Power utilities hang their overhead conductors from towers on strings of insulators. Near coasts, in fog and beside heavy industry, salt and dirt settle on the insulators, become conductive when damp, and trip the line. These utilities need a disc suspension insulator for polluted districts. It must link into existing strings, carry the conductor, and keep part of its surface dry and clean in bad weather.

Line crews change units aloft with hooked tools. They must be able to release the coupling lock while the string still hangs straight, then part the units once the string is slack. The lock must not come loose from its unit. A broken unit drops a live conductor, so strength comes first. After that, utilities buy on price: this is a cheap bulk product.

The maker is an electrical porcelain works with its own metal shops. Its fired ware scatters by about 3% in size, and it has no capacity to machine the metal fittings.

| Requirement | Target or limit |
| --- | --- |
| Yearly volume | 300,000 |
| Failing load | at least 120 kN |
| Routine proof load, every unit | 60 kN, no lasting set |
| Spacing, ball to ball | 146 mm |
| Coupling | IEC 60120 size 16: shank 15.8 to 17 mm; ball 31.8 to 33.3 mm across, 12.1 to 13.4 mm high; neck slot 19.2 to 20.8 mm; socket room at least 34.5 mm across |
| Diameter | no more than 310 mm |
| Mass | no more than 9.5 kg |
| Creepage over the insulating surface | at least 450 mm |
| Lightning impulse withstand | 120 kV |
| Puncture voltage | at least 120 kV |
| Pull to release the lock | 50 to 500 N |
| Service temperature | -40 to 60 °C, outdoors |

---

**What the string asks of one unit**

The worst load is 120 kN straight down on the ball, with the unit held by its socket. Every unit also sees 60 kN once, in the works. Electrically there are two paths to guard: along the dirty surface, and straight through the insulating wall. Heights below run up the axis from the end of the unit's own ball.

**Getting 450 mm of surface into a 310 mm disc**

1. *A deep skirt and ribs, not a flat disc.* A flat disc at the 310 mm limit, with a 76 mm head and a 40 mm pin hole, gives only (155 − 38) + (155 − 20) = 252 mm of creepage. Reaching 450 mm would take a disc about 508 mm across. I fold the surface downward instead, where rain and salt reach it least.

2. *Diameter 280 mm, with three rings inside the skirt.* The skirt ends at −29.5 mm. The ribs are 207, 149 and 107 mm in diameter, with tips at −26.5, −9 and 20.5 mm. Following the profile from cement to cement gives over 480 mm. The ribs shorten inward because the cap of the unit below needs room there, above all when the units tilt. The skirt is 12 mm thick and the rib tips are 7.5 to 8 mm, which keeps the mass down.

**Loading porcelain only where it is strong**

3. *A closed head squeezed between cap and pin.* The alternative is to hang the load from a collar, so that the head wall is pulled. That wall, 40 mm inside and 76 mm outside, has 3,280 mm², so 120 kN means 37 MPa of tension in a brittle material. I put the pin inside the head and the cap outside. The pin's flare pushes outward, the cap's lip pushes inward, and the wall between them is compressed.

4. *An 18 mm head wall.* The same wall blocks the short electrical path. At 120 kV the mean field is 120/18 = 6.7 kV/mm.

5. *Cement at both joints.* It takes up the scatter of fired ware, so the fired porcelain needs no grinding and the metal no machining. Sanded bands key it to the porcelain. Over the 48.7 mm band in the pin hole, 120 kN gives a mean shear of about 20 MPa. Bitumen on the metal lets the tapers slip slightly with heat instead of cracking the shell.

**The metal load path**

6. *Ball pin in quenched and tempered 42CrMo4.* The coupling limits the shank to 17 mm, zinc included. I choose 16.6 mm, with a tolerance down to 16.0 mm. At that minimum, 120,000/201 = 597 MPa, which rules out mild steel. The buried end widens from 20 to 30 mm over 19 mm of height and forms the wedge.

7. *Cap in ductile iron.* Its lip slopes 4 mm in 10 mm. Without friction, the outward push is 120/0.4 = 300 kN, or 300/2π = 48 kN of hoop tension. The bead round the mouth gives about 230 mm² there, so some 210 MPa, against a yield of about 310 MPa for GJS-450-10. The bell's wall is about 6 mm thick.

8. *A zinc sleeve where the pin leaves the cement.* Leakage current and wet salt attack the steel at that line. The sleeve is 26.5 mm across, about 5 mm thick round the shank, and corrodes first.

9. *A cork disc above the pin.* It is 3 mm thick and keeps hard cement from bridging the pin's end and the flat of the roof, so the pin can grow without pushing there.

**Locking a ball that must also come out**

10. *Low side entry, high seat.* The ball enters through a passage 15.5 mm high and rises into a room 22.6 mm high. To leave, it must sink 7.1 mm.

11. *A sliding W-shaped clip under the ball.* A cross-pin in front of the shank would need holes through the lips, which help to carry the ball, and once drawn it would be loose from its unit. The clip lies on the socket floor instead. It is 5.5 mm high and lets the ball sink 4.3 mm at most, 2.8 mm short of the entry.

12. *Release without tilting.* The clip slides 26 mm through a window in the back wall. Its eye then reaches a radius of 65.5 mm, 5 mm inside the 149 mm rib of the unit above. It therefore pulls in a straight string. Its loops, 23.3 mm across, stop at the 17 mm window and keep it on its unit; the force that would drag them through is still to be tested.

13. *Parting with a tilt.* A level slide stops after about 5 mm, when the middle rib of the unit above meets the pulled clip. Even without the clip, the inner ring would meet the cap after about 18 mm, since the ball must sink to leave. The units must be tilted, by an estimated 12 to 22 degrees. For this the entry's roof and floor open at 13 degrees, and the lips part at 45 degrees.

**Making 300,000 a year**

- **Shell:** plastic clay formed under a rotating tool, turned, glazed, sanded and fired. It must be round about one axis, with ribs tapered 2.5 degrees a side and round tips and roots.
- **Cap:** sand cast with its parting through the axis, with one core for the bore and one for the socket and window; then galvanised.
- **Ball pin:** bar drawn down to a dumbbell, then drop forged lying in the parting. Its end is crowned for draft and its blends are generous. It is hardened, tempered and galvanised.
- **Zinc sleeve:** cast round the finished pin, gated on the end that the cement hides.
- **Cements:** Portland mortar, vibrated into place and cured in water.
- **Cushion:** cut from cork strip on a steel-rule die.
- **Clip:** bent from spring-hard 301 flat wire.
- **Bought in:** bar, wire, cork strip, zinc and cement; no finished parts.

**Building it upside down**

1. Coat the cap's bore and the buried pin end with bitumen.
2. Stand the cap mouth up and dose it with stiff mortar.
3. Lower the shell in. A fixture centres the parts while the mortar is vibrated.
4. Glue the cork on the sleeved pin.
5. Centre the pin in the hole, flare first, and set the 146 mm spacing in the fixture; pour and vibrate its cement, then cure.
6. Pinch the clip's arms and push it eye first through the entry until it springs out behind the window.
7. Proof-load every unit to 60 kN.

**Check against the brief**

| Target | Verdict |
| --- | --- |
| 300,000 a year | Processes chosen for it; not costed |
| Failing load 120 kN | To be tested; shank up to 597 MPa, cap bead about 210 MPa, ball's seat over 400 MPa, cement under the flare 305 MPa without friction |
| 60 kN without set | To be tested; shank at most 298 MPa, ball's seat over 200 MPa |
| Spacing 146 mm | Met, set by the fixture |
| Size 16 coupling | Met at nominal size: shank 16.6, ball 32.3 × 12.8, slot 20.2, room 36 mm; scatter of castings and forgings to be gauged |
| Diameter 310 mm | Met: 280 mm, or 288 mm if fired 3% large |
| Mass 9.5 kg | Met: 8.6 kg, and 9.4 kg even if the whole unit were 3% larger |
| Creepage 450 mm | Met: over 480 mm, or 465 mm if fired 3% small |
| Impulse and puncture, 120 kV | To be tested |
| Release pull 50 to 500 N | To be tested; estimated 63 to 101 N |
| -40 to 60 °C | To be tested |

**Trade-offs I accept, and doubts still open**

- The ball's seat is small. Even before the slot is cut out of it, it has about 295 mm², so 120 kN gives over 400 MPa and the iron will bed in locally. The slot may also open by an estimated 0.2 mm. Whether the seat sets at 60 kN is open: the slotted seat must be worked out before release and, if it yields, the slot narrowed toward 19.2 mm or the ball widened toward 33.3 mm.
- The flare bears on 393 mm² of cement. Without friction that is 305 MPa, which mortar can carry only because it is confined on all sides. This joint is not settled: its confined strength has to be worked out, then proved by the load test. If it falls short, the flare and the pin hole must widen.
- The deep ribs make crews tilt a unit to part it. The angle is only estimated, so a slack pair must be parted in trial before release.
- A damaged unit is replaced whole.

design.py (build123d, millimetres) builds the pieces and their assembly, and ends with product, the parts list, where each made piece names the folder of its shop programs. Its other words: bodies: what moves as one, the first standing still; joins: how the copies of a body hold; joints: a tree, each at 0 in the pose drawn; holds_by: the pair that keeps a setting, or hand, or load; stops: copies that meet at the end of a range; followers: pushed along until they touch; order: each copy with the way it comes from, and how far; show: about six seconds of the product at work; stands: false if it is held, hung or bolted down; mounted: what a wall, door or bench holds; part_of: the larger machine; in_place: wound, tied or threaded where it sits; limbs: a latch, tab or flap that bends as part of its piece; carries: the load of its use; yearly: how many are made in a year; spec: the ratings, loads, sizes and flows of such a product; tools: tool points with their payload; tolerances: datums, sizes and fits that matter, by piece.

FILE: design.py
"""Anti-fog porcelain disc suspension insulator, 120 kN, with a size 16 ball and socket."""

from functools import cache
from math import acos, cos, degrees, radians, sin, tan

from build123d import *


# Heights run up the axis of the hanging unit, from the end of the ball.
SPACING, FAILING_LOAD = 146, 120000

# Shell: about 490 of creepage
SHELL_D, SKIRT_T, SKIRT_Z = 280, 12, -29.5
SHOULDER_Z, SHOULDER_R = 25, 22
SHED_Z, DOME_D, DOME_Z, DOME_R = 60.5, 200, 48, 150
RIB_DRAFT = 2.5
RIBS = [(207, 8, -26.5, 17), (149, 7.5, -9, 27), (107, 7.5, 20.5, 30)]  # diameter, tip width, tip height, floor of the groove outside it
SHELF_Z, SHELF_R, MOUTH_D, MOUTH_Z, MOUTH_R = 31.5, 6, 76, 45, 12
HOLE_D, HOLE_R, HEAD_WALL, HEAD_R, HEAD_ROOT_R = 40, 7, 18, 17, 4
GRIT_H, GRIT_PITCH = 0.8, 4

# Ball pin: the ball is IEC 60120 size 16, with room for the zinc
SHANK_D, BALL_H = 16.6, 12.8
BALL_SEAT_R, BALL_END_R, BALL_EDGE_R = 23, 50, 3
STEM_D, STEM_Z, STEM_TAPER, BLEND_R = 20, 56, 7, 10
FLARE_D, FLARE_H, FLARE_RIM, FLARE_R = 30, 26, 7, 2

# Zinc sleeve: corrodes in place of the pin where this leaves the cement
SLEEVE_D, SLEEVE_Z, SLEEVE_CONE, SLEEVE_R = 26.5, 36, 1, 3
SLEEVE_L = 28

# Cement and cork
CEMENT_T, CEMENT_Z = 3, 52
CUSHION_D, CUSHION_T = 26, 3

# Cap
CAP_TOP, CAP_CROWN, BOSS_D, BOSS_R, ENTRY_EDGE_R = 167, 1.2, 63, 5, 1.5
WAIST_D, WAIST_Z, WAIST_R = 68, 150, 40
CAP_WALL, FLOOR_T, BELL_Z, BELL_R = 6, 7.5, 122, 25
RIM_Z, RIM_RISE, BEAD_D, BEAD_H, BEAD_R = 63, 0.5, 118, 20, 4
LIP_W, LIP_LAND, LIP_H = 4, 3, 13
RECESS_X, RECESS_DROP, RECESS_R = -32, 8, 80

# Socket: IEC 60120 size 16A
SLOT_W, ROOM_D, ROOM_H, ENTRY_H, ROOM_R = 20.2, 36, 22.6, 15.5, 3
LEAD_X, LEAD_ANGLE = 13, 13  # the entry's roof and floor open to its mouth, for a ball that comes in tilted
THROAT_X, THROAT_ANGLE = 19, 45  # the lips part early, so that the ball lifts out before its unit's ribs reach the cap
POCKET_X, POCKET_W, POCKET_R = -26, 25, 2  # takes the clip's loops when it is pulled
WINDOW_W, WINDOW_H, WINDOW_R = 17, 7, 1  # cored through the back wall for the clip

# Locking clip: W-clip after IEC 60372 size 16A; pulled, it stays inside the ribs of the unit above
CLIP_W, CLIP_T, CLIP_EDGE_R = 1.5, 5.5, 0.5
EYE_X, EYE_R, LEG_L, LEG_ANGLE, LOOP_R, BEND_R = -35.5, 3.25, 38.5, 2, 4.5, 3
HUMP_H, HUMP_ANGLE, RAMP_ANGLE = 2.2, 50, 6.2
TIP_X, TIP_L, TIP_ANGLE = -29.7, 0.5, 90
CLIP_TRAVEL, ARM_FLEX = 26, 4.5  # the arms are pinched ARM_FLEX degrees to go in

TILT, ROLL = 37.9, 172

HOLE_RAD = HOLE_D / 2
HEAD_RAD = HOLE_RAD + HEAD_WALL
BORE_RAD = HEAD_RAD + CEMENT_T
BELL_RAD = BORE_RAD + CAP_WALL
FLOOR_Z = SPACING + BALL_H - ROOM_H
BORE_TOP = FLOOR_Z - FLOOR_T
HEAD_TOP = BORE_TOP - CEMENT_T
HOLE_TOP = HEAD_TOP - HEAD_WALL
PIN_TOP = HOLE_TOP - CUSHION_T
BEAD_Z = RIM_Z + BEAD_H / 3
CLIP_Z = FLOOR_Z + WINDOW_H / 2
LOOP_X, LOOP_Y, _ = Vector(EYE_X, 0) + Vector(LEG_L, EYE_R + LOOP_R).rotate(Axis.Z, -LEG_ANGLE)
FOOT = (Align.CENTER, Align.CENTER, Align.MIN)


def outline(*corners):
    """A face through the corners (x, y) or (x, y, fillet radius)."""
    with BuildSketch(mode=Mode.PRIVATE) as face:
        Polygon(*[corner[:2] for corner in corners], align=None)
        for x, y, radius in (corner for corner in corners if len(corner) == 3):
            fillet(face.vertices().sort_by_distance((x, y))[0], radius)
    return face.sketch


def turned(*corners):
    """An outline of (radius, height) corners, revolved about the axis."""
    with BuildPart(mode=Mode.PRIVATE) as body:
        with BuildSketch(Plane.XZ):
            add(outline(*corners))
        revolve()
    return body.part


def underside():
    """Corners of the skirt, the grooves and the ribs, from the rim inward."""
    slope = tan(radians(RIB_DRAFT))
    edge, edge_z = SHELL_D / 2 - SKIRT_T, SKIRT_Z
    corners = [(SHELL_D / 2, SKIRT_Z, SKIRT_T / 2), (edge, SKIRT_Z, SKIRT_T / 2)]
    for diameter, width, tip_z, floor_z in RIBS:
        outer = edge - (floor_z - edge_z) * slope
        inner = (diameter + width) / 2 + (floor_z - tip_z) * slope
        root = (outer - inner) / 2
        edge, edge_z = (diameter - width) / 2, tip_z
        corners += [(outer, floor_z, root), (inner, floor_z, root), (edge + width, tip_z, width / 2), (edge, tip_z, width / 2)]
    return corners + [(edge - (SHELF_Z - edge_z) * slope, SHELF_Z, SHELF_R)]


@cache
def make_shell():
    head = [(0, HEAD_TOP), (HEAD_RAD, HEAD_TOP, HEAD_R), (HEAD_RAD, SHED_Z, HEAD_ROOT_R)]
    shed = [(DOME_D / 2, DOME_Z, DOME_R), (SHELL_D / 2, SHOULDER_Z, SHOULDER_R)]
    pin_hole = [(MOUTH_D / 2, SHELF_Z, MOUTH_R), (HOLE_RAD, MOUTH_Z, MOUTH_R), (HOLE_RAD, HOLE_TOP, HOLE_R), (0, HOLE_TOP)]
    with BuildPart() as shell:
        with BuildSketch(Plane.XZ):
            add(outline(*head, *shed, *underside(), *pin_hole))
            # Sanded bands key the cement to the head and the pin hole; each ends at its corner.
            for radius, low, high in ((HEAD_RAD, RIM_Z, HEAD_TOP - HEAD_R), (HOLE_RAD, CEMENT_Z, HOLE_TOP - HOLE_R)):
                rings = range(int((high - low) / GRIT_PITCH))
                with Locations([(radius, high - (k + 0.5) * GRIT_PITCH) for k in rings]):
                    RegularPolygon(GRIT_H, 4)
        revolve()
    return shell.part


@cache
def make_ball_pin():
    with BuildPart() as pin:
        with BuildSketch(Plane.XZ) as section:
            with Locations((0, BALL_END_R)):
                Circle(BALL_END_R)
            with Locations((0, BALL_H - BALL_SEAT_R)):
                Circle(BALL_SEAT_R, mode=Mode.INTERSECT)
            split(bisect_by=Plane.YZ)
            fillet(section.vertices().sort_by(Axis.X)[-1], BALL_EDGE_R)
            # The flare wedges in the cement.
            add(outline((0, BALL_H / 2), (SHANK_D / 2, BALL_H / 2), (SHANK_D / 2, STEM_Z, BLEND_R),
                        (STEM_D / 2, STEM_Z + STEM_TAPER, BLEND_R), (STEM_D / 2, PIN_TOP - FLARE_H, BLEND_R),
                        (FLARE_D / 2, PIN_TOP - FLARE_RIM, BLEND_R), (FLARE_D / 2, HOLE_TOP), (0, HOLE_TOP)))
            fillet(section.vertices().sort_by_distance((SHANK_D / 2, BALL_H))[0], BALL_EDGE_R)
            # Its end is crowned for draft, and meets the cork without squeezing it.
            with BuildLine():
                crown = CenterArc((0, PIN_TOP - BALL_END_R), BALL_END_R, 60, 30)
                Polyline(crown @ 1, (0, HEAD_TOP), (BALL_END_R, HEAD_TOP), crown @ 0)
            make_face(mode=Mode.SUBTRACT)
            fillet(section.vertices().sort_by_distance((FLARE_D / 2, PIN_TOP - FLARE_R))[0], FLARE_R)
        revolve()
    return pin.part


def sleeve_body():
    top = SLEEVE_Z + SLEEVE_L
    return turned((0, SLEEVE_Z - SLEEVE_CONE), (SLEEVE_D / 2, SLEEVE_Z + SLEEVE_CONE, SLEEVE_R),
                  (SLEEVE_D / 2, top - SLEEVE_CONE, SLEEVE_R / 2), (0, top + SLEEVE_CONE))


def make_zinc_sleeve():
    with BuildPart() as sleeve:
        add(sleeve_body())
        add(make_ball_pin(), mode=Mode.SUBTRACT)
    return sleeve.part


def make_cushion():
    with BuildPart() as cushion:
        Cylinder(CUSHION_D / 2, CUSHION_T, align=FOOT)
    return cushion.part


@cache
def cap_body():
    """Bead, bell and socket boss, with a recess at the back for the clip's eye."""
    with BuildPart(mode=Mode.PRIVATE) as body:
        add(turned((0, RIM_Z), (BORE_RAD, RIM_Z), (BELL_RAD + LIP_W, RIM_Z + RIM_RISE, BEAD_R), (BEAD_D / 2, BEAD_Z, BEAD_R),
                   (BELL_RAD + LIP_W, RIM_Z + BEAD_H, BLEND_R), (BELL_RAD, BELL_Z, BELL_R), (WAIST_D / 2, WAIST_Z, WAIST_R),
                   (BOSS_D / 2, CAP_TOP - CAP_CROWN, BOSS_R), (0, CAP_TOP)))
        with BuildSketch(Plane.XZ):
            add(outline((RECESS_X, CAP_TOP), (RECESS_X, CLIP_Z - RECESS_DROP, BEAD_R), (-BEAD_D / 2, BELL_Z), (-BEAD_D / 2, CAP_TOP)))
        revolve(axis=Axis((RECESS_X + RECESS_R, 0, 0), (0, 0, 1)), mode=Mode.SUBTRACT)
    return body.part


def cap_bore():
    """The room for the head; it widens above the lip that carries the cement."""
    return turned((0, RIM_Z), (BORE_RAD, RIM_Z), (BORE_RAD, RIM_Z + LIP_LAND, BEAD_R), (BORE_RAD + LIP_W, RIM_Z + LIP_H, BLEND_R),
                  (BORE_RAD, BORE_TOP, HEAD_R + CEMENT_T), (0, BORE_TOP))


def socket_section(height):
    """Half of the ball's passage: flat floor, upright wall, a roof of the ball's radius, and the neck slot."""
    with BuildSketch(mode=Mode.PRIVATE) as section:
        with Locations((0, FLOOR_Z + height - BALL_SEAT_R)):
            Circle(BALL_SEAT_R)
        with Locations((0, FLOOR_Z)):
            Rectangle(ROOM_D / 2, BOSS_D, align=Align.MIN, mode=Mode.INTERSECT)
        fillet(section.vertices().group_by(Axis.X)[-1], ROOM_R)
        with Locations((0, FLOOR_Z)):
            Rectangle(SLOT_W / 2, BOSS_D, align=Align.MIN)
        fillet(section.vertices().sort_by_distance((SLOT_W / 2, FLOOR_Z + height))[0], ROOM_R)
    return section.sketch


@cache
def socket_room():
    """The clip's window and pocket, the ball's seat, and the low side entry with its lead-in."""
    with BuildPart(mode=Mode.PRIVATE) as room:
        with BuildSketch(Plane.XY.offset(FLOOR_Z)):
            add(outline((0, 0), (0, POCKET_W / 2), (POCKET_X, POCKET_W / 2, POCKET_R), (POCKET_X, WINDOW_W / 2, ENTRY_EDGE_R),
                        (-BELL_RAD, WINDOW_W / 2), (-BELL_RAD, 0)))
            mirror(about=Plane.XZ)
        extrude(amount=WINDOW_H)
        fillet(room.edges().filter_by(Plane.XY), WINDOW_R)
        with BuildSketch(Plane.YZ):
            add(socket_section(ROOM_H))
        revolve()
        with BuildSketch(Plane.YZ.offset(LEAD_X)) as entry:
            add(socket_section(ENTRY_H))
            mirror(about=Plane.YZ)
        extrude(amount=-LEAD_X, dir=(1, 0, 0))
        leads = [Vector(1, 0, 0).rotate(Axis.Y, angle) for angle in (LEAD_ANGLE, -LEAD_ANGLE)]
        for lead in leads:
            extrude(entry.sketch, BELL_RAD, dir=lead)
        with BuildSketch(Plane.XZ):
            with Locations((LEAD_X, FLOOR_Z + ROOM_R + 1)):
                Polygon((0, 0), *[(BELL_RAD * lead.X, BELL_RAD * lead.Z) for lead in leads], align=None)
        extrude(amount=ROOM_D / 2, both=True)
        with BuildSketch(Plane.XY.offset(FLOOR_Z + ROOM_R + 1)):
            cheek_x = THROAT_X + (ROOM_D - SLOT_W) / 2 / tan(radians(THROAT_ANGLE))
            add(outline((0, 0), (BELL_RAD, 0), (BELL_RAD, ROOM_D / 2), (cheek_x, ROOM_D / 2, ROOM_R), (THROAT_X, SLOT_W / 2, ROOM_R), (0, SLOT_W / 2)))
            mirror(about=Plane.XZ)
        extrude(amount=BOSS_D)
    return room.part


@cache
def socketed_body():
    with BuildPart(mode=Mode.PRIVATE) as body:
        add(cap_body())
        add(socket_room(), mode=Mode.SUBTRACT)
        fillet(body.edges(Select.NEW), ENTRY_EDGE_R)
    return body.part


def make_cap():
    with BuildPart() as cap:
        add(socketed_body())
        add(cap_bore(), mode=Mode.SUBTRACT)
    return cap.part


def make_cap_cement():
    with BuildPart() as cement:
        add(cap_bore())
        add(make_shell(), mode=Mode.SUBTRACT)
    return cement.solids().sort_by(SortBy.VOLUME)[-1]


def make_pin_cement():
    with BuildPart() as cement:
        with Locations((0, 0, CEMENT_Z)):
            Cylinder(HOLE_RAD + GRIT_H, HOLE_TOP - CEMENT_Z, align=FOOT)
        # The cork and its bed of glue keep the cement off the pin's end.
        with Locations((0, 0, PIN_TOP)):
            Cylinder(CUSHION_D / 2, 2 * CUSHION_T, mode=Mode.SUBTRACT)
        for piece in (make_shell(), make_ball_pin(), sleeve_body()):
            add(piece, mode=Mode.SUBTRACT)
    return cement.part


def clip_runs():
    """Half the clip as runs (straight, bend angle, bend radius): from the eye along the leg, round the loop, and back along the arm."""
    shoulder = acos(1 - (LOOP_Y + LOOP_R - (WINDOW_W - CLIP_W) / 2) / (2 * BEND_R))
    slopes = radians(RAMP_ANGLE), radians(HUMP_ANGLE)
    ramp, flank = [(HUMP_H - 2 * BEND_R * (1 - cos(slope))) / sin(slope) for slope in slopes]
    hump_l = sum(HUMP_H / tan(slope) + 2 * BEND_R * tan(slope / 2) for slope in slopes)
    notch = LOOP_X - 2 * BEND_R * sin(shoulder) - hump_l - TIP_X
    return [(0, -90 - LEG_ANGLE, EYE_R), (LEG_L, 180 + LEG_ANGLE, LOOP_R), (0, degrees(shoulder), BEND_R),
            (0, -degrees(shoulder) - RAMP_ANGLE, BEND_R), (ramp, RAMP_ANGLE + HUMP_ANGLE, BEND_R),
            (flank, -HUMP_ANGLE, BEND_R), (notch, -TIP_ANGLE, BEND_R), (TIP_L, 0, 0)]


def clip_line():
    here, heading = Vector(EYE_X - EYE_R, 0), Vector(0, 1)
    with BuildLine(mode=Mode.PRIVATE) as path:
        for length, angle, radius in clip_runs():
            if length:
                here = Line(here, here + heading * length) @ 1
            if angle:
                arc = JernArc(here, heading, radius, angle)
                here, heading = arc @ 1, arc % 1
    return path.wire()


def make_locking_clip():
    """Locked, the socket's wall lies between humps and tips; pulled, the ramps keep the loops against it."""
    with BuildPart() as clip:
        with BuildSketch(Plane.XZ):
            with Locations((EYE_X - EYE_R, 0)):
                RectangleRounded(CLIP_W, CLIP_T, CLIP_EDGE_R)
        sweep(path=clip_line())
        mirror(about=Plane.XZ)
    return clip.part


lean = Rot(0, -90 - TILT, 0) * Rot(0, 0, ROLL)
pose = Pos(0, 0, -(lean * make_shell()).bounding_box().min.Z) * lean


def at(*point):
    return list((pose * Pos(*point)).position)


def way(*direction):
    return list((lean * Pos(*direction)).position)


UP, DOWN, FRONT, BACK = way(0, 0, 1), way(0, 0, -1), way(1, 0, 0), way(-1, 0, 0)
ARMS = {"left arm": 1, "right arm": -1}

if __name__ == "__main__":
    assembly = Compound(children=[
        pose * make_shell(),  # Shell-1
        pose * make_cap(),  # Cap-1
        pose * make_cap_cement(),  # Cap cement-1
        pose * make_ball_pin(),  # Ball pin-1
        pose * make_zinc_sleeve(),  # Zinc sleeve-1
        pose * Pos(0, 0, PIN_TOP) * make_cushion(),  # Cushion-1
        pose * make_pin_cement(),  # Pin cement-1
        pose * Pos(0, 0, CLIP_Z) * make_locking_clip(),  # Locking clip-1
    ])

product = {
    "name": "Anti-fog porcelain disc suspension insulator, 120 kN",
    "yearly": 300000,
    "pieces": {
        "Shell": {"folder": "shell", "material": "porcelain", "finish": "#3a1712 gloss glaze"},  # alumina porcelain C120
        "Cap": {"folder": "cap", "material": "ductile iron", "finish": "zinc steel"},  # annealed GJS-450-10
        "Cap cement": {"folder": "cap_cement", "material": "cement", "finish": "#5c5c54 cement"},
        "Ball pin": {"folder": "ball_pin", "material": "alloy steel 42CrMo4", "finish": "zinc steel"},
        "Zinc sleeve": {"folder": "zinc_sleeve", "material": "zinc", "finish": "zinc"},  # 99.8% pure, no casting alloy
        "Cushion": {"folder": "cushion", "material": "cork", "finish": "cork"},
        "Pin cement": {"folder": "pin_cement", "material": "cement", "finish": "#5c5c54 cement"},
        "Locking clip": {"folder": "locking_clip", "material": "stainless spring steel 301", "finish": "stainless steel"},
    },
    "bodies": {"insulator": ["Shell-1", "Cap-1"], "clip": ["Locking clip-1"]},
    "joins": [
        # The cements hold by form, wedged between lip or flare and the sanded bands; bitumen keeps them from bonding to metal
        ["Cap cement-1", "Cap-1", "glue"], ["Cap cement-1", "Shell-1", "glue"],
        ["Pin cement-1", "Shell-1", "glue"], ["Pin cement-1", "Ball pin-1", "glue"], ["Pin cement-1", "Zinc sleeve-1", "glue"],
        ["Cushion-1", "Ball pin-1", "glue"], ["Zinc sleeve-1", "Ball pin-1", "overmould"],
    ],
    "joints": [{"name": "unlock", "type": "slide", "on": "insulator", "moves": "clip", "at": at(RECESS_X, 0, CLIP_Z), "axis": BACK,
                "range": [0, CLIP_TRAVEL], "holds_by": ["left arm", "Cap-1"]}],
    "stops": [{"joint": "unlock", "at": end, "between": ["left arm", "Cap-1"]} for end in (0, CLIP_TRAVEL)],
    "limbs": [{"name": arm, "of": "Locking clip-1", "at": at(LOOP_X + LOOP_R, side * LOOP_Y, CLIP_Z), "axis": way(0, 0, side), "range": [0, ARM_FLEX],
               "box": [[EYE_X, min(side * LOOP_Y, side * POCKET_W), -CLIP_T], [ROOM_D, max(side * LOOP_Y, side * POCKET_W), CLIP_T]]}
              for arm, side in ARMS.items()],
    "followers": [{"joint": arm, "between": [arm, "Cap-1"], "toward": -1} for arm in ARMS],
    "order": [
        # The cap is dosed with stiff mortar. A fixture clamps the shell, centres cap and pin on it, and sets the spacing as all is vibrated.
        {"put": ["Cap-1"]},
        {"put": ["Cap cement-1"], "in_place": "poured"},
        {"put": ["Shell-1"], "from": DOWN, "travel": 80},
        {"group": "pin", "steps": [{"put": ["Ball pin-1"]},
                                   {"put": ["Zinc sleeve-1"], "from": UP, "travel": 80},
                                   {"put": ["Cushion-1"], "from": UP, "travel": 10}]},
        {"put": ["@pin"], "from": DOWN, "travel": 150},
        {"put": ["Pin cement-1"], "in_place": "poured"},
        {"put": ["Locking clip-1"], "from": FRONT, "travel": 85},  # eye first through the entry, its arms pinched
    ],
    "show": [{"move": {"unlock": CLIP_TRAVEL}, "seconds": 3}, {"move": {"unlock": 0}, "seconds": 3}],
    "stands": False,
    "mounted": ["Cap-1"],  # hangs by its socket on the ball above, free to swivel
    "part_of": "insulator string of an overhead line",
    # The rating is the least failing load; each unit is proved at half of it, and carries less in service
    "carries": [{"on": ["Ball pin-1"], "newtons": FAILING_LOAD, "way": DOWN}],
    "tolerances": {"Ball pin": {"features": [{"at": [SHANK_D / 2, 0, 2 * BALL_H], "size": [-0.6, 0.2]}]}},  # galvanised, the shank stays under 17
    "spec": {
        "mates": [["Ball pin-1", "ball 16", at(0, 0, BALL_H), UP], ["Cap-1", "socket 16", at(0, 0, SPACING + BALL_H), UP]],
        # The clip pulls in a straight string. A yoke then takes the load, and the deep-ribbed unit slides off tilted 12 to 22 degrees.
        "swap": {"pull": BACK, "grip": "Cap-1", "release": "unlock", "live": True, "tools": True},
        "loads": [{"on": "Ball pin-1", "newtons": FAILING_LOAD, "way": DOWN, "at": at(0, 0, BALL_H / 2)}],
        "volts": 12000, "hz": 50, "bil_kv": 120, "size": [None, SHELL_D, None], "grams": 8600, "use": "outdoor", "celsius": [-40, 60],
    },
}
